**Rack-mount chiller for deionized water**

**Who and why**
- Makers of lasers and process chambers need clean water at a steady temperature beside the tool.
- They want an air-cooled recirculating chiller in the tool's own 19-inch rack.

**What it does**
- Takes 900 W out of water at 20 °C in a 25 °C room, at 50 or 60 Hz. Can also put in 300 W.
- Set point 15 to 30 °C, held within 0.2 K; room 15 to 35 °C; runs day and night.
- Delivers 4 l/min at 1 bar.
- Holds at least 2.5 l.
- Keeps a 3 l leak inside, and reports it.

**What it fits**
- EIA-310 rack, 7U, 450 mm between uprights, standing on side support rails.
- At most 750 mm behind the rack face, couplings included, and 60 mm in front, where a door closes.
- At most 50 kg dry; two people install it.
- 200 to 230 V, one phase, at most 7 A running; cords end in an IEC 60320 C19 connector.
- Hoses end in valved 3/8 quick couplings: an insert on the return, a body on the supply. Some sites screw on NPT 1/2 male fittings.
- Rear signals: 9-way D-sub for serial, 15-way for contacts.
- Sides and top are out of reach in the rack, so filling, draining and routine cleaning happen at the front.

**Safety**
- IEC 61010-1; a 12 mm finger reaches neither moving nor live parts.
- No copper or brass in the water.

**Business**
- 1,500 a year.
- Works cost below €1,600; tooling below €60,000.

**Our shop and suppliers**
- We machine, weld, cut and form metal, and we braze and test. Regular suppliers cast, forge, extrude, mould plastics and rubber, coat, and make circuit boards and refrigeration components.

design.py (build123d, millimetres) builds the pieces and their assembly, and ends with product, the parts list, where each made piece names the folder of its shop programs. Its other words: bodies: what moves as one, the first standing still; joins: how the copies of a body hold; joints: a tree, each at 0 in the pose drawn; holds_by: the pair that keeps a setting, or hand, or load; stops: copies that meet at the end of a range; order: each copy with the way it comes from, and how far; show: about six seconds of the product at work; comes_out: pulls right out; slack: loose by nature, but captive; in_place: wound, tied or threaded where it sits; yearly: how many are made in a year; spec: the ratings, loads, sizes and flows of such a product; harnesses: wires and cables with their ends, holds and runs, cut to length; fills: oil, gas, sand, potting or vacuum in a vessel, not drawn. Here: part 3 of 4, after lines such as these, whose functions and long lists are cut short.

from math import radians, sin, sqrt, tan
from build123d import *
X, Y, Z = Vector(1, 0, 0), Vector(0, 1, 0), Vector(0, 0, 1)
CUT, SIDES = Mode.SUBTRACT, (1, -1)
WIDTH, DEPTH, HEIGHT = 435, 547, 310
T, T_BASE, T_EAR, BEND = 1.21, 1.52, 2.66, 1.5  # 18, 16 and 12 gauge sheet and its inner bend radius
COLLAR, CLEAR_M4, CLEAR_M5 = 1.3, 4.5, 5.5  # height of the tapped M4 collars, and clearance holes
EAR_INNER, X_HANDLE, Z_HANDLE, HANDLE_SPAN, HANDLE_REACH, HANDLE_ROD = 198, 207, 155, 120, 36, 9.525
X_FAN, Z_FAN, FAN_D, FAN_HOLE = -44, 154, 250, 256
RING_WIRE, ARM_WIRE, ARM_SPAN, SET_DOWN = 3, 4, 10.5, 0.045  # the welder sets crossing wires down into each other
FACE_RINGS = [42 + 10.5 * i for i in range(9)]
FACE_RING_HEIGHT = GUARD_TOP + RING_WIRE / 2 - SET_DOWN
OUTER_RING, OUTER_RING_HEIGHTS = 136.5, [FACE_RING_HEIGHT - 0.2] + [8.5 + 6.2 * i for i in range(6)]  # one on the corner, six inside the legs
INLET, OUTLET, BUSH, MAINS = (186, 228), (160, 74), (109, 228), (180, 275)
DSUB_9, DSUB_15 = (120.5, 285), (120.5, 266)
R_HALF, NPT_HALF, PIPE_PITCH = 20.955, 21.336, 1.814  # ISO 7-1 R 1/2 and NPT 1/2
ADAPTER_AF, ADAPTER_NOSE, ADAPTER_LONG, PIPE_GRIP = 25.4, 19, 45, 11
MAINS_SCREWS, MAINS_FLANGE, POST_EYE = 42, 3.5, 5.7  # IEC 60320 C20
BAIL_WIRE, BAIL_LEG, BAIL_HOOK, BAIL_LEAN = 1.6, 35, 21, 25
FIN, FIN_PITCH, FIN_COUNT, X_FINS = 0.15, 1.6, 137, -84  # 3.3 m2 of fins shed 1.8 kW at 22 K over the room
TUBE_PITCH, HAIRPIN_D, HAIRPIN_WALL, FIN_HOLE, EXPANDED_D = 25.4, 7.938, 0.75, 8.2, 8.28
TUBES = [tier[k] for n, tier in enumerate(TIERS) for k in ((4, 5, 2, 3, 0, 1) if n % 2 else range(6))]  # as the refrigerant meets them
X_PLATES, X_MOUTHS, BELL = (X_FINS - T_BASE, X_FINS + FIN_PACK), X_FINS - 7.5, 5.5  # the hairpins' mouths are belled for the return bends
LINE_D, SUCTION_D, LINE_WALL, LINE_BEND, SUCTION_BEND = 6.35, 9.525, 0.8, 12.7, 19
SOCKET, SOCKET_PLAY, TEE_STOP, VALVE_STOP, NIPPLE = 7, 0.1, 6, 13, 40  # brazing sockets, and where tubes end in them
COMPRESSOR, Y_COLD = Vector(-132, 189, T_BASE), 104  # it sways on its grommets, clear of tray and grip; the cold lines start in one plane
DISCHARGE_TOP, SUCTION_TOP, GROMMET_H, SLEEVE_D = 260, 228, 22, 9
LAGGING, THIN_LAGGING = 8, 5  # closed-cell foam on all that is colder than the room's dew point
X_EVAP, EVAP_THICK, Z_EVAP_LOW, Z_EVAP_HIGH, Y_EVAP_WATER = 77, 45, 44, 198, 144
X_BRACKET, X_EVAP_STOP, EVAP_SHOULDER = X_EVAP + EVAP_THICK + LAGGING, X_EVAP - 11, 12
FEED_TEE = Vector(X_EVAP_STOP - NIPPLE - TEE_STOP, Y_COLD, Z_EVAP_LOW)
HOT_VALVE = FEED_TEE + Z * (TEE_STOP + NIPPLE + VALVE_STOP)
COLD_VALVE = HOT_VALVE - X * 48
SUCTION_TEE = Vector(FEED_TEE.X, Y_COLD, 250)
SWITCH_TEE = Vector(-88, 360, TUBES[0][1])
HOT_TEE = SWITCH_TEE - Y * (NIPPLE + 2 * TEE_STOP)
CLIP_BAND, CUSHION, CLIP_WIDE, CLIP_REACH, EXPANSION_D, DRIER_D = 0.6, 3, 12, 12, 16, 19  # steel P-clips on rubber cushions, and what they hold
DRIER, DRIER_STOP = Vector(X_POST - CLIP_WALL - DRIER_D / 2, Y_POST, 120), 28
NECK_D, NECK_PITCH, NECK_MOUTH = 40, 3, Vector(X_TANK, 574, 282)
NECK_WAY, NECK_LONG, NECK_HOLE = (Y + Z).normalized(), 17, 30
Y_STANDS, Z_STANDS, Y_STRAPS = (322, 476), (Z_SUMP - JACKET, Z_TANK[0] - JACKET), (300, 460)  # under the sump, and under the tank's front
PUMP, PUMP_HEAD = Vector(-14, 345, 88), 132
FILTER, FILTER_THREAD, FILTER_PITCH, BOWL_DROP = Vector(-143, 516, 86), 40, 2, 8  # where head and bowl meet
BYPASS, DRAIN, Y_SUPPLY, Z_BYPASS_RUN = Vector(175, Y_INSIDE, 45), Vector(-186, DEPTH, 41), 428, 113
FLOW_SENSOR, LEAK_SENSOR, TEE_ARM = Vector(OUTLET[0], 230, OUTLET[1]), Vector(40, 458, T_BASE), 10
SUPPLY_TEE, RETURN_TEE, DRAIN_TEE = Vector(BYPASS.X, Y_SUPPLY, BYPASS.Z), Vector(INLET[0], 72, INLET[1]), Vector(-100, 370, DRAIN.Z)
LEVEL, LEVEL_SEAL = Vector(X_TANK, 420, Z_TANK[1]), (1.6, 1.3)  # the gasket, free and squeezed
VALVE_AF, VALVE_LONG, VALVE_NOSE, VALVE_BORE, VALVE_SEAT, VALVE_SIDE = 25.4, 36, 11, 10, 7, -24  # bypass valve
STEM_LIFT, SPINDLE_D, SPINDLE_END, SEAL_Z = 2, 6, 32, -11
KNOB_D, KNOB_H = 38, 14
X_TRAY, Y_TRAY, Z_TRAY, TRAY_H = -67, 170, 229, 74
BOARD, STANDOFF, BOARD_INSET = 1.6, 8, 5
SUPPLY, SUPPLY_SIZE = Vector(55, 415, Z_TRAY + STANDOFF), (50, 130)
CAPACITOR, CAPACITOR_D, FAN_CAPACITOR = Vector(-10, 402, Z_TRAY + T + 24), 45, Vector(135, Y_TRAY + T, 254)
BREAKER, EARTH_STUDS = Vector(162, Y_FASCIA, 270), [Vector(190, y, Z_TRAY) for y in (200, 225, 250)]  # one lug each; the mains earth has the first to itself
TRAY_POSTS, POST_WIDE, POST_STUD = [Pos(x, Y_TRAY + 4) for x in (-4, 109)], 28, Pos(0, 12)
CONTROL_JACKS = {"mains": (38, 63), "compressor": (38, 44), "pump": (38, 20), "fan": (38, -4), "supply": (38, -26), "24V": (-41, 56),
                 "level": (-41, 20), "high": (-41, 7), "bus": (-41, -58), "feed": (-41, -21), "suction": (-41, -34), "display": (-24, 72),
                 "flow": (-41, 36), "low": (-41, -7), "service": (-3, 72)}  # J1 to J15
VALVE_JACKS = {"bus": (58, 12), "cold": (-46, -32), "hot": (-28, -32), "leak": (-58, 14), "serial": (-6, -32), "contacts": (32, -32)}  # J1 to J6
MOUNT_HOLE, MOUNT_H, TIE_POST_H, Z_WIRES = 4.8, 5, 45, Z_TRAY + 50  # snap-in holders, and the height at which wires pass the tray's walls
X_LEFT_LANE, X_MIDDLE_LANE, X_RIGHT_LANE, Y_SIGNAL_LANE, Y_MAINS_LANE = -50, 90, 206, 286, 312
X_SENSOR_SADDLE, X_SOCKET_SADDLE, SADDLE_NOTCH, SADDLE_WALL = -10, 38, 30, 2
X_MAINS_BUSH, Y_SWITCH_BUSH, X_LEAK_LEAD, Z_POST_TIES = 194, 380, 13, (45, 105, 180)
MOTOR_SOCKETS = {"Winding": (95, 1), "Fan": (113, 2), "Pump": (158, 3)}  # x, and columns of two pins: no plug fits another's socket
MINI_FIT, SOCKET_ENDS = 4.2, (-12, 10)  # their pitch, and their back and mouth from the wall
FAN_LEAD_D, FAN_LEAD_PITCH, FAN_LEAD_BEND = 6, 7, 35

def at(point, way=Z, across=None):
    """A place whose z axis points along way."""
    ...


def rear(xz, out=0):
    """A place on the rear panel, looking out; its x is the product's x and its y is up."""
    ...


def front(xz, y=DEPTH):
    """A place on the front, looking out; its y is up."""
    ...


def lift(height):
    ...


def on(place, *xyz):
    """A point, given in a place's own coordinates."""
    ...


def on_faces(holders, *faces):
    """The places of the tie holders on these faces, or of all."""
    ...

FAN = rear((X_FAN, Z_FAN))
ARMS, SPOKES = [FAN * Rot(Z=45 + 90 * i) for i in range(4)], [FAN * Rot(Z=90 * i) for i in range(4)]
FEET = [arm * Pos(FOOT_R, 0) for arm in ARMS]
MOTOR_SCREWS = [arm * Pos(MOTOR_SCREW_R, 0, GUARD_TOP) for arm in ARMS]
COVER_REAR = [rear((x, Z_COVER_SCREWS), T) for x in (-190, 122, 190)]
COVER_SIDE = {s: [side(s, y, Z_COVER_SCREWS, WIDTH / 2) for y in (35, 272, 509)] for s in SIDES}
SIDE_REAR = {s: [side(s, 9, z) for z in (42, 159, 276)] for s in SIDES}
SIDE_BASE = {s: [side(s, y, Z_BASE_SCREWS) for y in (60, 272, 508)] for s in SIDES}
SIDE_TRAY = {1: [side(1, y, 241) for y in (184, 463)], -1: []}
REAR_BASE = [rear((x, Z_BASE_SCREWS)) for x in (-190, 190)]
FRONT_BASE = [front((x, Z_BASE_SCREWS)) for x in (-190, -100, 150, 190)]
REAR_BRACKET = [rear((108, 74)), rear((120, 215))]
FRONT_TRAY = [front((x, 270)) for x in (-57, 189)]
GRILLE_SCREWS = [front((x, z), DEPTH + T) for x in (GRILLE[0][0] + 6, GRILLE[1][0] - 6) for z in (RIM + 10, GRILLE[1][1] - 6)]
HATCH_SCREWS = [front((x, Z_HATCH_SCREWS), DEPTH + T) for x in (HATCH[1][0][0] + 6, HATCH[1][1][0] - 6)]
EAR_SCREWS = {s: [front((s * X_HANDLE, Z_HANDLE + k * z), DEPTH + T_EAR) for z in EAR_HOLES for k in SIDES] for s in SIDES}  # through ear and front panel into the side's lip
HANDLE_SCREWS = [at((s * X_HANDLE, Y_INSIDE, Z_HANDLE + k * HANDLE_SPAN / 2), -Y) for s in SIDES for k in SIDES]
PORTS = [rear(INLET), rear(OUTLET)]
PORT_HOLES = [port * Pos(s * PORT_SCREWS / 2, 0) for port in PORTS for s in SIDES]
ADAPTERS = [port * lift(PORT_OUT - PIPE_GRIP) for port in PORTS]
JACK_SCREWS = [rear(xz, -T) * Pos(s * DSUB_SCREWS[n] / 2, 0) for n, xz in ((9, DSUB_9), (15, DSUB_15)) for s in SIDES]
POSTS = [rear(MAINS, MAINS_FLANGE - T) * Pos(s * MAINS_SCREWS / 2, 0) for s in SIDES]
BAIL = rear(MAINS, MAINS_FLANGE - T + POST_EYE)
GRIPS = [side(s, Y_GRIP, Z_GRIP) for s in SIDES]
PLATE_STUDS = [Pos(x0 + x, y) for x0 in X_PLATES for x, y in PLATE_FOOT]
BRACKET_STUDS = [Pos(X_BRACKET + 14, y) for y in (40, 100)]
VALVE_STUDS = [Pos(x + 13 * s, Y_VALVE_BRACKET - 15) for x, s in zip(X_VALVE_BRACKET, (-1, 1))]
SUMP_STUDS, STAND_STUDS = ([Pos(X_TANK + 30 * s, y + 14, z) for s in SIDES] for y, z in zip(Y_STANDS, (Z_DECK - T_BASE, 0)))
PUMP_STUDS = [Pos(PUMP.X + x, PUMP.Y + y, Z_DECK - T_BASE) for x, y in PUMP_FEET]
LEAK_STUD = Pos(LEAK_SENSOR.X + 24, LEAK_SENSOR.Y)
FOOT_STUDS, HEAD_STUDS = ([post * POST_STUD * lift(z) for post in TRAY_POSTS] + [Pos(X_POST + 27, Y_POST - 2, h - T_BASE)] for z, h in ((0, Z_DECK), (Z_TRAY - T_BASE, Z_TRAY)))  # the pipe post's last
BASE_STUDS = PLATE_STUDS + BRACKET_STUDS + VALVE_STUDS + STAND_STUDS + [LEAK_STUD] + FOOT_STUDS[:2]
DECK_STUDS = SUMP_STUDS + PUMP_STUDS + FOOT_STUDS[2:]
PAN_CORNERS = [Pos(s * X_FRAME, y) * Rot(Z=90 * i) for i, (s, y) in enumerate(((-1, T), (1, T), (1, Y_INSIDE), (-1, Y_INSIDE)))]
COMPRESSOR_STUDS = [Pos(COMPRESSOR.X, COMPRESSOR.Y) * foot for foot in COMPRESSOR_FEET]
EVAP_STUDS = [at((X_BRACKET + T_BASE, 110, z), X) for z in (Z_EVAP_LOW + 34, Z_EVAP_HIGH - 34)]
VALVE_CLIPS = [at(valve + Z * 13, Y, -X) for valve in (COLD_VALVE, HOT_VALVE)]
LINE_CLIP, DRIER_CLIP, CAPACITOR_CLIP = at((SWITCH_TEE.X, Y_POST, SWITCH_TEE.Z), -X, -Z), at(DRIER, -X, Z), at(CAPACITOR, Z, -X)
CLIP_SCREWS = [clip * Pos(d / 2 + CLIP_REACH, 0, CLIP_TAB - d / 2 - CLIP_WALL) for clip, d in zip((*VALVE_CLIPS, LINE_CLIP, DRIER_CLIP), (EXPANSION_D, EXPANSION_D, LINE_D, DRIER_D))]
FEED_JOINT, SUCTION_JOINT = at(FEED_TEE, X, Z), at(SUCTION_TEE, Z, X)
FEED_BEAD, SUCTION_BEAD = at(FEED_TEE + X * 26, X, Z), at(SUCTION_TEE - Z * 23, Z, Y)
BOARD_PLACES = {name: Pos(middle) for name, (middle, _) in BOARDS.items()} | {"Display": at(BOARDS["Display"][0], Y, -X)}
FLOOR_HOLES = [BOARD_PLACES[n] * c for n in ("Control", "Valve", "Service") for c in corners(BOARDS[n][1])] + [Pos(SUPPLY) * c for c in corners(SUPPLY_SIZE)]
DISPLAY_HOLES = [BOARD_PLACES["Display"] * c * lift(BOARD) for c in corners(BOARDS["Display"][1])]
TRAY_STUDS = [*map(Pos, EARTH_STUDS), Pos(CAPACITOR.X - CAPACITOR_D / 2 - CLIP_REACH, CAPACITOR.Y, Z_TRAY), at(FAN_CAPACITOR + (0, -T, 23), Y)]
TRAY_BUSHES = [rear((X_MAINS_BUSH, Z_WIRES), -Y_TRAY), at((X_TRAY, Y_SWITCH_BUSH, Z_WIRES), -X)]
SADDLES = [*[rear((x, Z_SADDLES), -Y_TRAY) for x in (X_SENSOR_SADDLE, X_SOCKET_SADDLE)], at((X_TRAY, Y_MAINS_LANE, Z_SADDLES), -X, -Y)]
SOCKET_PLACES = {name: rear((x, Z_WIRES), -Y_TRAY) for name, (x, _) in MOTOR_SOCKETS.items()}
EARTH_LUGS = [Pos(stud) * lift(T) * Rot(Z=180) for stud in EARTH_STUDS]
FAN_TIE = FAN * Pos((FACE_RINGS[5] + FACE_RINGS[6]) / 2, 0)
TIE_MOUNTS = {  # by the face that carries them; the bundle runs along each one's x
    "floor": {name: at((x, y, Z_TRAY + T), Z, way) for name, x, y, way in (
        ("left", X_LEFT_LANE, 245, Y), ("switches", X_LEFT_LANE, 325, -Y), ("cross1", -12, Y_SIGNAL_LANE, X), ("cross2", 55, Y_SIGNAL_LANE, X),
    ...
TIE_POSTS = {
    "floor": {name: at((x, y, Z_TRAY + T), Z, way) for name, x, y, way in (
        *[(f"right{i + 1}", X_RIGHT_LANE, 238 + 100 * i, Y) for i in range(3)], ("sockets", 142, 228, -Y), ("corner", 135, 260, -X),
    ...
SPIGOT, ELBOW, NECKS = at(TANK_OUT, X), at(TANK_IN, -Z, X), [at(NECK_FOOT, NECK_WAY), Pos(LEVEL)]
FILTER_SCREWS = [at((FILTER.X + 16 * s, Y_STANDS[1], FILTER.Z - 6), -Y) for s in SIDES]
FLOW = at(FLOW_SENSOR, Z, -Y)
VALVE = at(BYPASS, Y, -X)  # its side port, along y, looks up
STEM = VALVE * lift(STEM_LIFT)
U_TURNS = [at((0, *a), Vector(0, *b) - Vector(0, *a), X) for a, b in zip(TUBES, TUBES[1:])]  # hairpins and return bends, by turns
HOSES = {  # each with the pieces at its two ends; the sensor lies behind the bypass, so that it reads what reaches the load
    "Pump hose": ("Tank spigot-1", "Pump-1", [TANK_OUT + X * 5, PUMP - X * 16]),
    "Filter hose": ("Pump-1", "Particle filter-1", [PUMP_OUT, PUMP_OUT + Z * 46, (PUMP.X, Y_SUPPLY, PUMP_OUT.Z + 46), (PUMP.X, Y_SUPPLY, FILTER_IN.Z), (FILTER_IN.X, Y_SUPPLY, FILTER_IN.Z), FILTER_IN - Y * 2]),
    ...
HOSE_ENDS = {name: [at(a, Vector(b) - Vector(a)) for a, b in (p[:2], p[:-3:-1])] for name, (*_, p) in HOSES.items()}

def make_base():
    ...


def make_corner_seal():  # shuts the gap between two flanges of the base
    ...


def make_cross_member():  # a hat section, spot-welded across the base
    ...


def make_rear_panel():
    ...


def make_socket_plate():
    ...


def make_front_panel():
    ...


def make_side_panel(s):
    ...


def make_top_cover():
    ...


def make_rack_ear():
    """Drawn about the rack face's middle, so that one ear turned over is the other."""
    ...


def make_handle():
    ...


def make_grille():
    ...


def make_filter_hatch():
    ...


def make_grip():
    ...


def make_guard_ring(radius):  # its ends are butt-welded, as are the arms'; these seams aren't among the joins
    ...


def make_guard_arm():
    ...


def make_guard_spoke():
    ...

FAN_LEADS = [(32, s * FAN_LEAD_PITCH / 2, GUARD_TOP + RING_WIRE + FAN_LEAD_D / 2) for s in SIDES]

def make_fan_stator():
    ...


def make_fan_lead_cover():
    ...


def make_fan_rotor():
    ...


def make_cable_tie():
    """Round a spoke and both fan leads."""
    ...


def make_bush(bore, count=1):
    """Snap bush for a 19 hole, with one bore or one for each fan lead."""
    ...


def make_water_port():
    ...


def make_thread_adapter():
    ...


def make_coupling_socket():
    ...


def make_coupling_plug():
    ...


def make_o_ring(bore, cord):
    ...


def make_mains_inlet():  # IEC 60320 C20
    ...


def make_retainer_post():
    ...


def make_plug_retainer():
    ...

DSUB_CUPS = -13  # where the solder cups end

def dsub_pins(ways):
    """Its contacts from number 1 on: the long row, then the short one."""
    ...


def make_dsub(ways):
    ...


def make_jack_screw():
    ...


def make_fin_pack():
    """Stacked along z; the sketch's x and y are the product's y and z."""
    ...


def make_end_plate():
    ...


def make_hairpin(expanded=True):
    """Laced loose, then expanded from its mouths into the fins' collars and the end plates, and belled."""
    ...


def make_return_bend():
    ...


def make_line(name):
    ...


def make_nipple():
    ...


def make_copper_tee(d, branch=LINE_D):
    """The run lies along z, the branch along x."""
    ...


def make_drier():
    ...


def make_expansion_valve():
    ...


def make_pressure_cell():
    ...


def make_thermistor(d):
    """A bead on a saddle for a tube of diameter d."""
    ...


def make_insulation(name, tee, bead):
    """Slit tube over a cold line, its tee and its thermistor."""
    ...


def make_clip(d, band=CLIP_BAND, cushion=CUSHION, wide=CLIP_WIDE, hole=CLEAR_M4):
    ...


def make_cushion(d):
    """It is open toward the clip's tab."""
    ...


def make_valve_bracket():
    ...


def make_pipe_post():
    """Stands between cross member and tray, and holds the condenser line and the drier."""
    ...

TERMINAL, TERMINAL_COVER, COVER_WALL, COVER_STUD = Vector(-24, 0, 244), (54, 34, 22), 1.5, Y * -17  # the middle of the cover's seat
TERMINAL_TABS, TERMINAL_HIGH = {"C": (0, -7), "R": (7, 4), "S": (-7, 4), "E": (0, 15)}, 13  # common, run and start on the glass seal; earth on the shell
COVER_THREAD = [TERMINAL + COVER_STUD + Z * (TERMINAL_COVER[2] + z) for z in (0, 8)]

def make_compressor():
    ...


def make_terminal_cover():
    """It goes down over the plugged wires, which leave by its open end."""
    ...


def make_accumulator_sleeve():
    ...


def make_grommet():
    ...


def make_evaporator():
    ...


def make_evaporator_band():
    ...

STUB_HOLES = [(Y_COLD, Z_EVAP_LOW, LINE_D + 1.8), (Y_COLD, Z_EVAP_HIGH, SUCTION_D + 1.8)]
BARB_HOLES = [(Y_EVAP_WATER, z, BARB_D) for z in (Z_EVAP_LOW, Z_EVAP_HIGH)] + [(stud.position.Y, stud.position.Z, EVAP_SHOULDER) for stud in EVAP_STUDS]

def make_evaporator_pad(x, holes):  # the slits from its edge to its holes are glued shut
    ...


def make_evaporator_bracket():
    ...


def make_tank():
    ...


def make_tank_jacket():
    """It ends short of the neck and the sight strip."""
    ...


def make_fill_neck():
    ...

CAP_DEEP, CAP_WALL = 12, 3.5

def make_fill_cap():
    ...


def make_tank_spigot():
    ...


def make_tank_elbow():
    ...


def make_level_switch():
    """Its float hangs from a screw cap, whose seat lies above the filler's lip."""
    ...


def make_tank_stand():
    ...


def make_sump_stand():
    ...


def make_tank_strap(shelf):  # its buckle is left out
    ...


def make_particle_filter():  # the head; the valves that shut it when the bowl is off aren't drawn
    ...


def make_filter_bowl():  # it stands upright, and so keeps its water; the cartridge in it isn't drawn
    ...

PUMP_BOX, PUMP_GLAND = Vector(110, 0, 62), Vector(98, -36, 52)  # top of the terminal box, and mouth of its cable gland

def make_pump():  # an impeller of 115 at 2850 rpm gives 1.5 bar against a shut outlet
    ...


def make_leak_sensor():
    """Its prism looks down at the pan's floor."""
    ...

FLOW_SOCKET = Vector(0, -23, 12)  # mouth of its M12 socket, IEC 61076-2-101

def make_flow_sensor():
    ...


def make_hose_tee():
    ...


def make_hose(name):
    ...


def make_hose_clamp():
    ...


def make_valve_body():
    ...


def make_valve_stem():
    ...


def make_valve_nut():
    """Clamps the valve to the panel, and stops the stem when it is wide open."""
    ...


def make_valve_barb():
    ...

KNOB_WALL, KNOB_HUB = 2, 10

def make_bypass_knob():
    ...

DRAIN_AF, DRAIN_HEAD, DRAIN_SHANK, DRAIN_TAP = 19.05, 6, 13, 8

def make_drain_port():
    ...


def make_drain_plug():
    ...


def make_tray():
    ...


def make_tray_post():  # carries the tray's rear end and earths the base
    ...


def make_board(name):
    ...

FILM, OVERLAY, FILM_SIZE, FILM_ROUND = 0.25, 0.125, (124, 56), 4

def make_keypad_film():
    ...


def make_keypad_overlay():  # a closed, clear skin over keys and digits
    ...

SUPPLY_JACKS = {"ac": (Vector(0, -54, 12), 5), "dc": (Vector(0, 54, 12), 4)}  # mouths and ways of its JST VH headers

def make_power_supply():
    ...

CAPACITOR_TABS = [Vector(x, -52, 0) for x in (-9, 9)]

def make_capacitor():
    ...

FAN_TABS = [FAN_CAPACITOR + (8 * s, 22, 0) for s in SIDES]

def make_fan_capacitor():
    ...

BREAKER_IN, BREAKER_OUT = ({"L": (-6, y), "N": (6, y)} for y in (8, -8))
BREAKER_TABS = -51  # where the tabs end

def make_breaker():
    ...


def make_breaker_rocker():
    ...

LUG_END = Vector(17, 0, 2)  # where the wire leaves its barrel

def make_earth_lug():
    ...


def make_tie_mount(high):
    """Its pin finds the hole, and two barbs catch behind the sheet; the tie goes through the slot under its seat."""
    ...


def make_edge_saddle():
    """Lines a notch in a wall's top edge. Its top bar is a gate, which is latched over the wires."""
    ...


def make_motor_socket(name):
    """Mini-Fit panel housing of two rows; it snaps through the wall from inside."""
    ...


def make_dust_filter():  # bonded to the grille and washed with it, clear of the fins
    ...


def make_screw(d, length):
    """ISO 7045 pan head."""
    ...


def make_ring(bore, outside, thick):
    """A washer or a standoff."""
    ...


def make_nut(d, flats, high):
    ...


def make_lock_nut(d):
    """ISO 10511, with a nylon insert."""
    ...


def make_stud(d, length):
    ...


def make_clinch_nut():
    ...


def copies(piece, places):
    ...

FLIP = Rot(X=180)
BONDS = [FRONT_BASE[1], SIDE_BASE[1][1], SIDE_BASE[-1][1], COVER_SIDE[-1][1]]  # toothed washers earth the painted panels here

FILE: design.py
SOCKET_NUTS = [p * lift(-T_BASE - depth) * FLIP * Rot(Z=90) for places, depth in ((POSTS, MAINS_FLANGE), (JACK_SCREWS, 0)) for p in places]
CASE_SCREWS = {
    "bracket": REAR_BASE + REAR_BRACKET, "front": FRONT_BASE + FRONT_TRAY,
    "right": SIDE_REAR[1] + SIDE_BASE[1] + SIDE_TRAY[1], "left": SIDE_REAR[-1] + SIDE_BASE[-1], "valve clip": CLIP_SCREWS[:2], "post clip": CLIP_SCREWS[2:],
    "cover rear": COVER_REAR, "cover right": COVER_SIDE[1], "cover left": COVER_SIDE[-1], "grille": GRILLE_SCREWS + HATCH_SCREWS, "ear": EAR_SCREWS[1] + EAR_SCREWS[-1],
}
M5_NUTS = {
    **{name: [p * lift(2 * T_BASE) for p in studs] for name, studs in (("plate", PLATE_STUDS), ("bracket", BRACKET_STUDS + VALVE_STUDS), ("stand", SUMP_STUDS + STAND_STUDS),
                                                                       ("post foot", FOOT_STUDS[:2]), ("pipe post", FOOT_STUDS[2:]))},
    "pump": [p * lift(T_BASE + 3) for p in PUMP_STUDS + [LEAK_STUD]], "evaporator": EVAP_STUDS, "earth": [lug * lift(1.4) for lug in EARTH_LUGS],
    "capacitor": [TRAY_STUDS[-2] * lift(T + 3)], "fan": [TRAY_STUDS[-1] * lift(T + 3)], "post head": [p * lift(T_BASE + T) for p in HEAD_STUDS], "terminal": [Pos(COMPRESSOR + COVER_THREAD[0])],
}
NIPPLES = [at(FEED_TEE + X * TEE_STOP, X), at(FEED_TEE + Z * TEE_STOP), at(HOT_TEE + Y * TEE_STOP, Y)]
CAP, KEYPAD = at(NECK_MOUTH - NECK_WAY * CAP_DEEP, NECK_WAY, X), BOARD_PLACES["Display"] * lift(BOARD + STANDOFF)

if __name__ == "__main__":
    assembly = Compound(children=[
        Location() * make_base(),  # Base-1
        *copies(make_corner_seal(), PAN_CORNERS),  # Corner seal
        Location() * make_cross_member(),  # Cross member-1
        Pos(LEAK_SENSOR) * make_leak_sensor(),  # Leak sensor-1
        Location() * make_rear_panel(),  # Rear panel-1
        Location() * make_socket_plate(),  # Socket plate-1
        Location() * make_front_panel(),  # Front panel-1
        Location() * make_side_panel(1),  # Right panel-1
        Location() * make_side_panel(-1),  # Left panel-1
        Location() * make_top_cover(),  # Top cover-1
        *copies(make_rack_ear(), [at((0, DEPTH, Z_HANDLE), Y, s * X) for s in SIDES]),  # Rack ear
        *copies(make_handle(), [front((s * X_HANDLE, Z_HANDLE), DEPTH + T_EAR) for s in SIDES]),  # Handle
        *copies(make_grip(), GRIPS),  # Grip
        Location() * make_grille(),  # Grille-1
        Location() * make_dust_filter(),  # Dust filter-1
        Location() * make_filter_hatch(),  # Filter hatch-1
        *copies(make_guard_arm(), ARMS),  # Guard arm
        *copies(make_guard_spoke(), SPOKES),  # Guard spoke
        *copies(make_guard_ring(OUTER_RING), [FAN * lift(h) for h in OUTER_RING_HEIGHTS]),  # Outer ring
        FAN * lift(FACE_RING_HEIGHT) * make_guard_ring(FACE_RINGS[0]),  # Face ring A-1
        FAN * lift(FACE_RING_HEIGHT) * make_guard_ring(FACE_RINGS[1]),  # Face ring B-1
        FAN * lift(FACE_RING_HEIGHT) * make_guard_ring(FACE_RINGS[2]),  # Face ring C-1
        FAN * lift(FACE_RING_HEIGHT) * make_guard_ring(FACE_RINGS[3]),  # Face ring D-1
        FAN * lift(FACE_RING_HEIGHT) * make_guard_ring(FACE_RINGS[4]),  # Face ring E-1
        FAN * lift(FACE_RING_HEIGHT) * make_guard_ring(FACE_RINGS[5]),  # Face ring F-1
        FAN * lift(FACE_RING_HEIGHT) * make_guard_ring(FACE_RINGS[6]),  # Face ring G-1
        FAN * lift(FACE_RING_HEIGHT) * make_guard_ring(FACE_RINGS[7]),  # Face ring H-1
        FAN * lift(FACE_RING_HEIGHT) * make_guard_ring(FACE_RINGS[8]),  # Face ring I-1
        FAN * make_fan_stator(),  # Fan stator-1
        FAN * make_fan_lead_cover(),  # Fan lead cover-1
        FAN * make_fan_rotor(),  # Fan rotor-1
        FAN_TIE * make_cable_tie(),  # Cable tie-1
        rear(BUSH) * make_bush(FAN_LEAD_D, 2),  # Fan lead grommet-1
        *copies(make_bush(15.5), TRAY_BUSHES),  # Cable bush
        *copies(make_edge_saddle(), SADDLES),  # Edge saddle
        *copies(make_tie_mount(MOUNT_H), on_faces(TIE_MOUNTS)),  # Tie mount
        *copies(make_tie_mount(TIE_POST_H), on_faces(TIE_POSTS)),  # Tie post
        SOCKET_PLACES["Winding"] * make_motor_socket("Winding"),  # Winding socket-1
        SOCKET_PLACES["Fan"] * make_motor_socket("Fan"),  # Fan socket-1
        SOCKET_PLACES["Pump"] * make_motor_socket("Pump"),  # Pump socket-1
        *copies(make_water_port(), PORTS),  # Water port
        *copies(make_thread_adapter(), ADAPTERS),  # Thread adapter
        ADAPTERS[0] * lift(ADAPTER_LONG) * Rot(Z=25) * make_coupling_socket(),  # Coupling socket-1
        ADAPTERS[1] * lift(ADAPTER_LONG) * Rot(Z=30) * make_coupling_plug(),  # Coupling plug-1
        ADAPTERS[1] * lift(ADAPTER_LONG + 36) * make_o_ring(15.5, 1.8),  # Coupling seal-1
        rear(MAINS, -T) * make_mains_inlet(),  # Mains inlet-1

        *copies(make_retainer_post(), [p * Rot(Z=90) for p in POSTS]),  # Retainer post
        BAIL * Rot(X=-BAIL_LEAN) * make_plug_retainer(),  # Plug retainer-1
        rear(DSUB_9, -T) * make_dsub(9),  # Serial socket-1
        rear(DSUB_15, -T) * make_dsub(15),  # Contact socket-1
        *copies(make_jack_screw(), [p * lift(1) for p in JACK_SCREWS]),  # Jack screw
        at((X_FINS, 0, 0), X, Y) * make_fin_pack(),  # Fin pack-1
        *copies(make_end_plate(), [Pos(x, 0) for x in X_PLATES]),  # End plate
        *copies(make_hairpin(), U_TURNS[::2]),  # Hairpin
        *copies(make_return_bend(), U_TURNS[1::2]),  # Return bend
        *copies(make_ring(LINE_D + SOCKET_PLAY, HAIRPIN_D, BELL), [at((X_MOUTHS, *TUBES[i]), X) for i in (0, -1)]),  # Reducing bush
        Location() * make_line("discharge"),  # Discharge line-1
        Location() * make_line("condenser"),  # Condenser line-1
        Location() * make_line("liquid"),  # Liquid line-1
        Location() * make_line("drier"),  # Drier line-1
        Location() * make_line("feed"),  # Feed line-1
        Location() * make_line("hot gas"),  # Hot gas line-1
        Location() * make_line("vapour"),  # Vapour line-1
        Location() * make_line("suction"),  # Suction line-1
        *copies(make_nipple(), NIPPLES),  # Nipple
        *copies(make_copper_tee(LINE_D), [FEED_JOINT, at(HOT_TEE, Y, Z), at(SWITCH_TEE, Y, Z)]),  # Copper tee
        SUCTION_JOINT * make_copper_tee(SUCTION_D),  # Suction tee-1
        at(DRIER, Y) * make_drier(),  # Drier-1
        *copies(make_expansion_valve(), [Pos(COLD_VALVE), Pos(HOT_VALVE)]),  # Expansion valve
        at(SWITCH_TEE + Z * TEE_STOP) * make_pressure_cell(),  # Pressure switch-1
        at(SUCTION_TEE + X * TEE_STOP, X) * make_pressure_cell(),  # Pressure sensor-1
        FEED_BEAD * make_thermistor(LINE_D),  # Feed thermistor-1
        SUCTION_BEAD * make_thermistor(SUCTION_D),  # Suction thermistor-1
        Location() * make_insulation("suction", SUCTION_JOINT, SUCTION_BEAD),  # Insulation-1
        Location() * make_insulation("feed", FEED_JOINT, FEED_BEAD),  # Feed insulation-1
        Location() * make_valve_bracket(),  # Valve bracket-1
        Location() * make_pipe_post(),  # Pipe post-1
        *copies(make_clip(EXPANSION_D), VALVE_CLIPS),  # Valve clip
        LINE_CLIP * make_clip(LINE_D),  # Line clip-1
        DRIER_CLIP * make_clip(DRIER_D),  # Drier clip-1
        *copies(make_cushion(EXPANSION_D), VALVE_CLIPS),  # Valve cushion
        LINE_CLIP * make_cushion(LINE_D),  # Line cushion-1
        DRIER_CLIP * make_cushion(DRIER_D),  # Drier cushion-1
        Pos(COMPRESSOR) * make_compressor(),  # Compressor-1
        Pos(COMPRESSOR + TERMINAL) * make_terminal_cover(),  # Terminal cover-1
        Pos(COMPRESSOR.X, Y_COLD, COMPRESSOR.Z) * make_accumulator_sleeve(),  # Accumulator sleeve-1
        *copies(make_grommet(), [p * lift(T_BASE) for p in COMPRESSOR_STUDS]),  # Compressor mount
        *copies(make_ring(6.4, SLEEVE_D, GROMMET_H), [p * lift(T_BASE) for p in COMPRESSOR_STUDS]),  # Mount sleeve
        Location() * make_evaporator(),  # Evaporator-1
        Location() * make_evaporator_band(),  # Evaporator band-1
        Location() * make_evaporator_pad(X_EVAP - LAGGING, STUB_HOLES),  # Evaporator cover-1
        Location() * make_evaporator_pad(X_BRACKET - LAGGING, BARB_HOLES),  # Evaporator pad-1
        Location() * make_evaporator_bracket(),  # Evaporator bracket-1
        Location() * make_tank(),  # Tank-1
        Location() * make_tank_jacket(),  # Tank jacket-1
        *copies(make_fill_neck(), NECKS),  # Fill neck
        CAP * make_fill_cap(),  # Fill cap-1
        SPIGOT * make_tank_spigot(),  # Tank spigot-1
        ELBOW * make_tank_elbow(),  # Tank elbow-1
        NECKS[1] * lift(NECK_LONG + LEVEL_SEAL[1]) * make_level_switch(),  # Level switch-1
        NECKS[1] * lift(NECK_LONG) * make_ring(NECK_HOLE - 4, NECK_D - 1, LEVEL_SEAL[0]),  # Level seal-1
        Location() * make_tank_stand(),  # Tank stand-1
        Location() * make_sump_stand(),  # Sump stand-1
        Pos(0, Y_STRAPS[0]) * make_tank_strap(Z_STANDS[0]),  # Sump strap-1
        Pos(0, Y_STRAPS[1]) * make_tank_strap(Z_STANDS[1]),  # Tank strap-1
        Pos(FILTER) * make_particle_filter(),  # Particle filter-1
        Pos(FILTER) * make_filter_bowl(),  # Filter bowl-1
        Pos(PUMP) * make_pump(),  # Pump-1
        FLOW * make_flow_sensor(),  # Flow sensor-1
        *copies(make_hose_tee(), [at(SUPPLY_TEE, Y, -X), at(RETURN_TEE, Y, -Z), at(DRAIN_TEE, Y, -X)]),  # Hose tee
        Location() * make_hose("Pump hose"),  # Pump hose-1
        Location() * make_hose("Filter hose"),  # Filter hose-1
        Location() * make_hose("Sensor hose"),  # Sensor hose-1
        Location() * make_hose("Supply hose"),  # Supply hose-1
        Location() * make_hose("Outlet hose"),  # Outlet hose-1
        Location() * make_hose("Valve hose"),  # Valve hose-1
        Location() * make_hose("Bypass hose"),  # Bypass hose-1
        Location() * make_hose("Inlet hose"),  # Inlet hose-1
        Location() * make_hose("Return hose"),  # Return hose-1
        Location() * make_hose("Tank hose"),  # Tank hose-1
        Location() * make_hose("Sump hose"),  # Sump hose-1
        Location() * make_hose("Drain hose"),  # Drain hose-1
        *copies(make_hose_clamp(), [end * lift(9) for ends in HOSE_ENDS.values() for end in ends]),  # Hose clamp
        VALVE * make_valve_body(),  # Valve body-1
        STEM * make_valve_stem(),  # Valve stem-1
        STEM * lift(SEAL_Z) * make_o_ring(7.5, 1.5),  # Stem seal-1
        VALVE * make_valve_nut(),  # Valve nut-1
        VALVE * at((0, VALVE_AF / 2, VALVE_SIDE), Y) * make_valve_barb(),  # Valve barb-1
        STEM * lift(SPINDLE_END - KNOB_H + KNOB_WALL) * make_bypass_knob(),  # Bypass knob-1
        at(DRAIN, Y, Z) * make_drain_port(),  # Drain port-1
        at(DRAIN - Y * T, -Y, Z) * make_nut(16, 24, 8),  # Drain nut-1
        at(DRAIN + Y * DRAIN_HEAD, Y) * make_drain_plug(),  # Drain plug-1
        Location() * make_tray(),  # Tray-1
        *copies(make_tray_post(), TRAY_POSTS),  # Tray post
        BOARD_PLACES["Control"] * make_board("Control"),  # Control board-1
        BOARD_PLACES["Valve"] * make_board("Valve"),  # Valve board-1
        BOARD_PLACES["Service"] * make_board("Service"),  # Service board-1
        BOARD_PLACES["Display"] * make_board("Display"),  # Display board-1
        KEYPAD * make_keypad_film(),  # Keypad film-1
        KEYPAD * lift(FILM) * make_keypad_overlay(),  # Keypad overlay-1
        Pos(SUPPLY) * make_power_supply(),  # Power supply-1
        Pos(CAPACITOR) * make_capacitor(),  # Run capacitor-1
        CAPACITOR_CLIP * make_clip(CAPACITOR_D, 1.5, 0, 16, CLEAR_M5),  # Capacitor clip-1
        Pos(FAN_CAPACITOR) * make_fan_capacitor(),  # Fan capacitor-1
        at(BREAKER, Y, -X) * make_breaker(),  # Breaker-1
        at(BREAKER, Y, -X) * Rot(X=-12) * make_breaker_rocker(),  # Breaker rocker-1
        *copies(make_earth_lug(), EARTH_LUGS),  # Earth lug
        *copies(make_ring(5.3, 10, 0.6), [Pos(p) * lift(T + 0.8) for p in EARTH_STUDS]),  # Toothed washer M5
        *copies(make_ring(4.3, 8, 0.5), BONDS + [p * lift(1.6) for p in MOTOR_SCREWS]),  # Toothed washer M4
        *copies(make_ring(6.4, 11, 0.7), [p * lift(ARM_WIRE + 1.6) for p in FEET]),  # Toothed washer M6
        *copies(make_screw(4, 8), [p * lift(0.5 if p in BONDS else 0) for p in sum(CASE_SCREWS.values(), [])]),  # Case screw
        *copies(make_screw(4, 10), FILTER_SCREWS),  # Filter screw
        *copies(make_screw(5, 12), HANDLE_SCREWS),  # Handle screw
        *copies(make_screw(5, 8), [p * lift(1) for p in PORT_HOLES]),  # Port screw
        *copies(make_ring(5.3, 10, 1), PORT_HOLES),  # Port washer
        *copies(make_screw(6, 12), [p * lift(ARM_WIRE + 1.6 + 0.7) for p in FEET]),  # Guard screw
        *copies(make_ring(6.4, 12, 1.6), [p * lift(ARM_WIRE) for p in FEET]),  # Guard washer
        *copies(make_clinch_nut(), [p * lift(-T) * FLIP for p in FEET]),  # Clinch nut
        *copies(make_screw(4, 12), [p * lift(1.6 + 0.5) for p in MOTOR_SCREWS]),  # Motor screw
        *copies(make_ring(4.3, 12, 1.6), MOTOR_SCREWS),  # Motor washer
        *copies(make_stud(5, 12), BASE_STUDS + DECK_STUDS + TRAY_STUDS + HEAD_STUDS),  # Stud
        *copies(make_lock_nut(5), sum(M5_NUTS.values(), [])),  # Nut
        *copies(make_lock_nut(3), SOCKET_NUTS),  # Socket nut
        *copies(make_stud(6, 35), COMPRESSOR_STUDS),  # Compressor stud
        *copies(make_ring(6.4, 18, 1.6), [p * lift(T_BASE + GROMMET_H) for p in COMPRESSOR_STUDS]),  # Compressor washer
        *copies(make_lock_nut(6), [p * lift(T_BASE + GROMMET_H + 1.6) for p in COMPRESSOR_STUDS]),  # Compressor nut
        *copies(make_ring(3, 4.2, STANDOFF), [p * lift(-STANDOFF) for p in FLOOR_HOLES]),  # Standoff
        *copies(make_ring(3, 4.2, STANDOFF), [p * lift(STANDOFF) * FLIP for p in DISPLAY_HOLES]),  # Display standoff
        *copies(make_screw(3, 6), [p * lift(BOARD) for p in FLOOR_HOLES] + [p * lift(-BOARD) * FLIP for p in DISPLAY_HOLES]),  # Board screw
    ])


def names(piece, count, first=1):
    return [f"{piece}-{i}" for i in range(first, first + count)]


def numbered(piece, groups):
    """The names of a piece's copies, group by group."""
    left = iter(names(piece, sum(map(len, groups.values()))))
    return {key: [next(left) for _ in places] for key, places in groups.items()}


def made(material, finish, *pieces, **more):
    return {p: {"folder": p.lower().replace(" ", "_"), "material": material, "finish": finish, **more} for p in pieces}


def bought(name, finish, material, grams, **more):
    return {"bought": name, "finish": finish, "material": material, "grams": grams, **more}


def thread(male, d, pitch, a, b):
    """From a to b: points, or heights on the z axis."""
    a, b = (Z * end if isinstance(end, (int, float)) else end for end in (a, b))
    return {"male": male, "d": d, "pitch": pitch, "from": a, "to": b}


def put(which, way=Z, travel=30):
    return {"put": [which] if isinstance(which, str) else which, "from": way, "travel": travel}


def group(name, first, *steps):
    return {"group": name, "steps": [{"put": [first] if isinstance(first, str) else first}, *steps]}


def hoses(*which):  # flexed into place and pushed onto their barbs
    return [{"put": [f"{name}-1"], "in_place": "threaded"} for name in which]


def clamps(*which):  # they come in on the hoses, and are pinched shut now
    return {"put": [clamp for name in which for clamp in CLAMPS[name]], "in_place": "opened"}


SCREWS, NUTS = numbered("Case screw", CASE_SCREWS), numbered("Nut", M5_NUTS)
FACE_RING_NAMES = [f"Face ring {letter}" for letter in "ABCDEFGHI"]
RINGS = [f"{name}-1" for name in FACE_RING_NAMES] + names("Outer ring", len(OUTER_RING_HEIGHTS))
HAIRPINS, RETURN_BENDS = names("Hairpin", len(U_TURNS[::2])), names("Return bend", len(U_TURNS[1::2]))
LACING = [*zip(RETURN_BENDS, HAIRPINS), *zip(RETURN_BENDS, HAIRPINS[1:])]
CIRCUITS = [  # each piece is brazed to the next
    ["Compressor-1", "Discharge line-1", "Copper tee-2", "Nipple-3", "Copper tee-3", "Condenser line-1", "Reducing bush-1", HAIRPINS[0]],
    [HAIRPINS[-1], "Reducing bush-2", "Liquid line-1", "Drier-1", "Drier line-1", "Expansion valve-1", "Feed line-1", "Copper tee-1", "Nipple-1", "Evaporator-1",
     "Vapour line-1", "Suction tee-1", "Suction line-1", "Compressor-1"],
    ["Copper tee-2", "Hot gas line-1", "Expansion valve-2", "Nipple-2", "Copper tee-1"],
    ["Copper tee-3", "Pressure switch-1"], ["Suction tee-1", "Pressure sensor-1"],
]
STUDS = numbered("Stud", {"base": BASE_STUDS, "deck": DECK_STUDS, "tray": TRAY_STUDS, "post": HEAD_STUDS})
TOOTHED = numbered("Toothed washer M4", {"front": BONDS[:1], "right": BONDS[1:2], "left": BONDS[2:3], "cover": BONDS[3:], "motor": MOTOR_SCREWS})
CLAMPS = numbered("Hose clamp", {name: ends[:2] for name, ends in HOSES.items()})
FRONT_HOSES = ["Valve hose", "Bypass hose", "Drain hose"]
LAGGINGS = {**{f"Evaporator {foam}-1": "Evaporator-1" for foam in ("band", "cover", "pad")},
            "Insulation-1": "Suction line-1", "Feed insulation-1": "Feed line-1", "Accumulator sleeve-1": "Compressor-1"}
CLIP_SIZES = {"Valve": EXPANSION_D, "Line": LINE_D, "Drier": DRIER_D}
CLIPS = ["Valve clip-1", "Valve clip-2", "Line clip-1", "Drier clip-1"]
CUSHIONS, CLIPPED = [clip.replace("clip", "cushion") for clip in CLIPS], ["Expansion valve-1", "Expansion valve-2", "Condenser line-1", "Drier-1"]
GREY, ZINC, BLACK, STEEL, WHITE = "#c4c5c3 paint", "zinc steel", "black plastic", "stainless steel", "white plastic"
FAN_UNIT = "axial fan 250 mm, external rotor, 230 V 115 W 2500 rpm, with thermal cut-out"
FILTER_UNIT = "cartridge water filter 5 micron, with a head that shuts when the bowl is off, barbs 12"
BREAKER_UNIT = "two-pole rocker switch with circuit breaker, 250 V 10 A, snap-in"
PIPE_NOSE = [thread(True, NPT_HALF, PIPE_PITCH, 3, -PIPE_GRIP)]
MOUNTS, TALL_MOUNTS, LUGS = numbered("Tie mount", TIE_MOUNTS), numbered("Tie post", TIE_POSTS), names("Earth lug", len(EARTH_LUGS))
MOUNTED_ON = {"floor": "Tray-1", "rear": "Tray-1", "side": "Tray-1", "left post": "Tray post-1", "right post": "Tray post-2", "deck": "Cross member-1", "wing": "Socket plate-1"}
TIE_SEATS = {name: (copy, place * lift(high)) for holders, named, high in ((TIE_MOUNTS, MOUNTS, MOUNT_H), (TIE_POSTS, TALL_MOUNTS, TIE_POST_H))
             for face in holders for copy, (name, place) in zip(named[face], holders[face].items())}
PANEL_SOCKETS = [f"{name} socket-1" for name in MOTOR_SOCKETS]


# The harnesses
LOAD, LIGHT_LOAD, SIGNAL = "AWG16 600 V black", "AWG18 600 V black", "AWG24 blue"
EARTH, LIGHT_EARTH = "AWG16 600 V green-yellow", "AWG18 600 V green-yellow"
TRAY_IN = {"after": NUTS["post head"][-1]}  # what is plugged or tied once the tray is bolted down
MARKED = {"keyed": "a marker sleeve on each wire names its tab"}
JACK_COLOURS = {"feed": "red", "suction": "black", "hot": "red"}  # of housing and header, where like plugs reach each other's place


def header(board, name, **more):
    number = list(CONTROL_JACKS if board == "Control" else VALVE_JACKS).index(name) + 1
    keyed = {"keyed": f"{JACK_COLOURS[name]} housing and header"} if name in JACK_COLOURS else {}
    return {"board": f"{board} board-1", "ref": f"J{number}", **keyed, **more}


def wire_end(copy, by, point, out, **more):
    return {"on": copy, "by": by, "at": point, "out": out, **more}


def terminals(copy, by, place, pins, out, **more):
    """One terminal on each pin; the pins are given in the place's own coordinates."""
    pins = {str(name): on(place, *xy) for name, xy in dict(pins).items()}
    return wire_end(copy, by, sum(pins.values(), Vector()) / len(pins), out, pins=pins, **more)


def breaker_tabs(pins):
    return terminals("Breaker-1", "spade 6.3", at(BREAKER, Y, -X) * lift(BREAKER_TABS), pins, -Y, **MARKED)


def earth_ring(i):
    return wire_end(STUDS["tray"][i], "ring M5", on(EARTH_LUGS[i], LUG_END), -X, row=Z, drawn=LUGS[i])


def supply_plug(name):
    mouth, ways = SUPPLY_JACKS[name]
    return wire_end("Power supply-1", f"JST VH {ways}", SUPPLY + mouth, Z, row=X)


def panel_socket(name):
    """Its back, inside the tray."""
    return wire_end(f"{name} socket-1", f"Mini-Fit {2 * MOTOR_SOCKETS[name][1]}", on(SOCKET_PLACES[name], 0, 0, SOCKET_ENDS[0]), Y, row=X, drawn=f"{name} socket-1")


def motor_plug(name, mate, **more):
    return wire_end(f"{name} socket-1", panel_socket(name)["by"], on(SOCKET_PLACES[name], 0, 0, SOCKET_ENDS[1]), -Y, row=X, mates=mate, **TRAY_IN, **more)


def ties(bundles, **more):
    """A tie on each of these mounts, round a bundle of that diameter."""
    return {name: {"tie": copy, "at": on(seat, 0, 0, d / 2), "along": Plane(seat).x_dir, **more} for name, d in bundles.items() for copy, seat in [TIE_SEATS[name]]}


def fork(point, along):
    return {"at": point, "along": along}


def covered(cover, *via):
    return {"via": via, "cover": cover}


def dressed(*via):
    return {"via": via, "dressed": True}


def wires(a, b, nets, size, *amps, pins=range(1, 16)):
    """From pins 1, 2, ... of one end to the other's; the last current holds for the remaining wires."""
    return [[net, f"{a}.{i + 1}", f"{b}.{pins[i]}", size, amps[min(i, len(amps) - 1)]] for i, net in enumerate(nets.split())]


def cable(kind, d, a, b, nets, colours, *amps, pins=range(1, 16)):
    cores = [[net, str(i + 1), str(pins[i]), colour, amps[min(i, len(amps) - 1)]] for i, (net, colour) in enumerate(zip(nets.split(), colours.split()))]
    return {"kind": kind, "d": d, "from": a, "to": b, "cores": cores}


def fan_lead(name, lead, outside, wing, tail, mate, kind, *cores):
    """Both leads pass the one tie on the spoke, and sweep up side by side. The crimped pins go through the grommet, and then into their housing."""
    centre, radius = Vector(BUSH[0] - FAN_LEAD_BEND, 0, Z_FAN + FAN_LEAD_BEND), -Z * (FAN_LEAD_BEND - lead[1])
    sweep = [centre + radius.rotate(Axis.Y, -30 * i) - Y * off for i, off in enumerate((53, 53, 50, 42))]
    return {"name": f"{name} lead", "after": "Guard screw-4",
            "ends": {"motor": wire_end("Fan lead cover-1", "lead", on(FAN, lead), X), "plug": motor_plug(name, mate, fitted_in_place=True)},
            "holds": {"grommet": {"by": "Fan lead grommet-1", "at": on(rear(BUSH), -lead[1], 0, -T), "along": Y}, **ties({wing: FAN_LEAD_D})},
            "runs": [dressed("motor", outside, on(FAN_TIE, 0, *lead[1:]), *sweep, sweep[-1] + (0, 12, 23), "grommet"), ["grommet", 89, wing, *tail, "plug"]],
            "cables": [cable(kind, FAN_LEAD_D, "motor", "plug", *cores)]}


HARNESSES = [
    # The tray is wired on the bench
    {"name": "Bus", "after": "Breaker-1",
     "ends": {"control": header("Control", "bus"), "valve": header("Valve", "bus")},
     "runs": [["control", 61, (102, 270, 259), "valve"]],
     "wires": wires("control", "valve", "+24V GND SDA SCL TX RX", SIGNAL, 0.6, 0.6, 0.01)},
    {"name": "Service", "after": "Breaker-1",
     "ends": {"control": header("Control", "service"), "service": {"board": "Service board-1", "ref": "J2"}},
     "runs": [covered("twisted", "control", 94, (136, 459, 264), "service")],
     "wires": wires("control", "service", "GND SERVICE_RX SERVICE_TX", SIGNAL, 0.01)},
    {"name": "Supply and display", "after": "Breaker-1",
     "ends": {"dc": supply_plug("dc"), "24V": header("Control", "24V"), "control": header("Control", "display"), "display": {"board": "Display board-1", "ref": "J1"}},
     "holds": ties({"front": 4.2, "middle3": 5.6}),
     "runs": [["display", 80, (8, 502, 260), "front"], dressed("front", 89, (80, 497, 237), (X_MIDDLE_LANE, 487, 237), "middle3"), ["middle3", 68, (108, 427, 259), "control"],
              ["dc", 78, (74, 474, 267), (89, 466, 245), "middle3", 62, (98, 416, 257), "24V"]],
     "wires": [*wires("dc", "24V", "+24V +24V GND GND", "AWG22 blue", 0.65), *wires("control", "display", "+5V GND MOSI>DIN LOAD SCK>CLK KEYS", SIGNAL, 0.25, 0.25, 0.01)]},
    {"name": "Switched mains", "after": "Breaker-1",
     "ends": {"board": header("Control", "mains"), "breaker": breaker_tabs(BREAKER_OUT)},
     "runs": [covered("twisted", "breaker", 95, (172, 448, 268), (185, 425, 282), "board")],
     "wires": wires("board", "breaker", "L N", LOAD, 5.5, pins="LN")},
    {"name": "Fan capacitor", "after": "Winding socket-1",
     "ends": {"socket": panel_socket("Winding"), "capacitor": terminals("Fan capacitor-1", "spade 4.8", Pos(), enumerate(FAN_TABS, 1), Y)},
     "runs": [["socket", 80, (102, 210, 277), (124, 221, 262), "capacitor"]],
     "wires": wires("socket", "capacitor", "FAN_Z1 FAN_Z2", LIGHT_LOAD, 0.4)},
    {"name": "Loads", "after": LUGS[-1],
     "ends": {**{name: header("Control", name) for name in ("compressor", "pump", "fan", "supply")},
              "socket_earth": earth_ring(1), "trunk_earth": earth_ring(2), "ac": supply_plug("ac"), "fan_socket": panel_socket("Fan"), "pump_socket": panel_socket("Pump"),
              "capacitor": terminals("Run capacitor-1", "spade 6.3", Pos(CAPACITOR), enumerate(CAPACITOR_TABS, 1), -Y),
              "motor": terminals("Compressor-1", "flag 6.3", Pos(COMPRESSOR + TERMINAL) * lift(TERMINAL_HIGH), TERMINAL_TABS, Y, **MARKED, **TRAY_IN)},
     "holds": {**{f"fork{i + 1}": fork((176, 350 - 24 * i, 284), -Y) for i in range(3)},
               **ties({"sockets": 8.2, "corner": 8.7, "trunk1": 8.7, "trunk2": 9.6, "outrigger": 8.2})},
     "runs": [["compressor", 57, (184, 380, 283), "fork1", 24, "fork2", 24, "fork3"], ["pump", 35, "fork1"], ["fan", 35, "fork2"], ["supply", 36, "fork3"],
              covered("ties", "fork3", 88, (162, 266, 291), "sockets"), ["sockets", 51, "pump_socket"], ["sockets", 59, "fan_socket"],
              ["socket_earth", 78, (153, 234, 241), (143, 246, 266), "sockets"], ["trunk_earth", 70, (156, 256, 255), "corner"],
              ["fork3", 66, "corner", 89, (102, 286, 282), "trunk1", 105, "trunk2"], ["trunk1", 72, (54, 335, 280), "ac"], ["trunk2", 53, (-15, 318, 267), "capacitor"],
              covered("sleeve", "trunk2", 101, (X_TRAY, Y_MAINS_LANE, 282), (-104, 306, 283), "outrigger", 110, (-140, 250, 270), "motor")],  # slack for the compressor's sway
     "wires": [["L_COMPRESSOR", "compressor.1", "motor.C", LOAD, 3.4], ["N", "compressor.2", "capacitor.1", LOAD, 3.4], ["N", "capacitor.1", "motor.R", LOAD, 3],
               ["START", "capacitor.2", "motor.S", LOAD, 2.5], ["PE", "trunk_earth.1", "motor.E", EARTH],
               *wires("supply", "ac", "L N", LIGHT_LOAD, 0.4, pins=(1, 3)), ["PE", "trunk_earth.1", "ac.5", LIGHT_EARTH],
               *wires("pump", "pump_socket", "L_PUMP N", LIGHT_LOAD, 1), *wires("fan", "fan_socket", "L_FAN N", LIGHT_LOAD, 0.6),
               *[["PE", "socket_earth.1", f"{name}_socket.3", LIGHT_EARTH] for name in ("pump", "fan")]]},

    # The rear panel brings its leads with it
    fan_lead("Winding", FAN_LEADS[0], 200, "wing2", [73, (92, 116, 270)], "Fan capacitor.socket", "2x0.75 cable", "FAN_Z1 FAN_Z2", "black grey", 0.4),

    fan_lead("Fan", FAN_LEADS[1], 210, "wing3", [76, (108, 114, 263)], "Loads.fan_socket", "3x0.75 cable", "L_FAN N PE", "brown blue green-yellow", 0.6, 0.6, 0),
    {"name": "Rear sockets", "after": MOUNTS["wing"][-1],
     "ends": {**{name: header("Valve", name, **TRAY_IN) for name in ("serial", "contacts")},
              **{f"dsub{n}": terminals(copy, "solder", rear(xz, DSUB_CUPS - T), enumerate(dsub_pins(n), 1), Y) for copy, n, xz in (("Serial socket-1", 9, DSUB_9), ("Contact socket-1", 15, DSUB_15))}},
     "holds": {**ties({"wing1": 7.4}), "within": fork((X_SOCKET_SADDLE, Y_TRAY + 10, 281), Y)},
     "runs": [covered("sleeve", "dsub9", 73, "wing1"), covered("sleeve", "dsub15", 76, "wing1", 122, (72, 130, 294), "within"), ["within", 50, "serial"], ["within", 60, "contacts"]],
     "wires": [*wires("serial", "dsub9", "GND TXD RXD LINE_A LINE_B", SIGNAL, 0.06, pins=(5, 2, 3, 1, 9)),
               *wires("contacts", "dsub15", "RUNNING_A RUNNING_B ALARM_A ALARM_B READY_A READY_B RUN_IN REMOTE_IN IN_COMMON FEED GND", SIGNAL, *[0.5] * 6, *[0.01] * 3, 0.2)]},

    # What lies under the tray is tied before the tray goes in
    {"name": "Pump lead", "after": NUTS["post foot"][-1],
     "ends": {"motor": wire_end("Pump-1", "lead", PUMP + PUMP_GLAND, -Y), "plug": motor_plug("Pump", "Loads.pump_socket")},
     "holds": ties({"pump1": 5.8, "pump2": 5.8}),
     "runs": [["motor", 147, (82, 225, 148), "pump1"], dressed("pump1", 129, (148, 183, 219), (158, 122, 221), "pump2"), ["pump2", 45, "plug"]],
     "cables": [cable("3x0.75 cable", 5.8, "motor", "plug", "L_PUMP N PE", "brown blue green-yellow", 1, 1, 0)]},
    {"name": "Sensors and valves", "after": NUTS["post foot"][-1],  # each unit keeps its own lead and plug; only ties join them
     "ends": {"leak_sensor": wire_end("Leak sensor-1", "lead", LEAK_SENSOR + Z * 12, Z),
              "flow_sensor": wire_end("Flow sensor-1", "M12 5", on(FLOW, FLOW_SOCKET), -X),
              "feed_bead": wire_end("Feed thermistor-1", "lead", on(FEED_BEAD, LINE_D / 2 + 4.3, 0, 8), Z),
              "suction_bead": wire_end("Suction thermistor-1", "lead", on(SUCTION_BEAD, SUCTION_D / 2 + 4.3, 0, 8), Y),
              "cold_coil": wire_end("Expansion valve-1", "lead", COLD_VALVE + (0, 19, 36), Y),
              "hot_coil": wire_end("Expansion valve-2", "lead", HOT_VALVE + (0, 19, 36), Y),
              "low_cell": wire_end("Pressure sensor-1", "lead", SUCTION_TEE + X * (TEE_STOP + 50), X),
              "high_switch": wire_end("Pressure switch-1", "lead", SWITCH_TEE + Z * (TEE_STOP + 50), Z),
              "level_switch": wire_end("Level switch-1", "lead", LEVEL + (5, 0, NECK_LONG + 7), X),
              **{name: header("Valve", name, **TRAY_IN) for name in ("cold", "hot", "leak")},
              **{name: header("Control", name, **TRAY_IN) for name in ("suction", "feed", "low", "high", "level", "flow")}},
     "holds": {**ties({"deck1": 3.5, "deck2": 3.5, "riser1": 3.5, "riser2": 7.7, "riser3": 8.8}),
               **ties({"wall": 4.8, "left": 6.8, "switches": 3.4, "cross1": 7.5, "cross2": 7.5, "middle1": 7.5, "middle2": 3.4}, **TRAY_IN),
               "behind": fork((X_SENSOR_SADDLE, Y_TRAY - 12, 281), Y), "within": fork((X_SENSOR_SADDLE, Y_TRAY + 10, 281), Y), "beside": fork((X_TRAY - 8, Y_SWITCH_BUSH, Z_WIRES), X)},
     "runs": [["leak_sensor", 84, (33, 446, 32), "deck1", 101, "deck2"], dressed("deck2", 157, (20, 166, 22), "riser1"), ["riser1", 64, "riser2"],
              dressed("flow_sensor", 156, (70, 230, 84), (24, 163, 74), (-4, 165, 80), "riser2"), covered("sleeve", "feed_bead", 115, (48, 112, 72), (8, 152, 80), "riser2"),
              covered("sleeve", "cold_coil", 72, "riser3"), covered("sleeve", "hot_coil", 72, "riser3"),
              covered("sleeve", "low_cell", 100, (88, 130, 247), "wall"), covered("sleeve", "suction_bead", 80, (30, 132, 236), (55, 149, 241), "wall"), ["wall", 80, (8, 146, 264), "behind"],
              covered("sleeve", "level_switch", 96, (-118, 398, 282), "beside"), covered("sleeve", "high_switch", 41, "beside"),
              ["beside", 84, (-51, 366, 268), "switches", 61, "cross1"],
              ["riser2", 75, "riser3"], covered("ties", "riser3", 121, (-8, 138, 252), "behind"),
              ["behind", 22, "within", 94, (-32, 212, 260), "left", 62, "cross1", 67, "cross2", 53, "middle1", 30, "middle2"],
              ["within", 46, "cold"], ["within", 50, "hot"], ["within", 92, (-17, 228, 280), "leak"],
              ["middle1", 50, (99, 326, 258), "suction"], ["middle1", 47, (99, 333, 257), "feed"], ["middle1", 50, (99, 339, 257), "low"],
              ["middle2", 46, (99, 361, 256), "high"], ["middle2", 49, (99, 367, 257), "level"], ["middle1", 114, (90, 344, 254), (98, 364, 280), "flow"]],
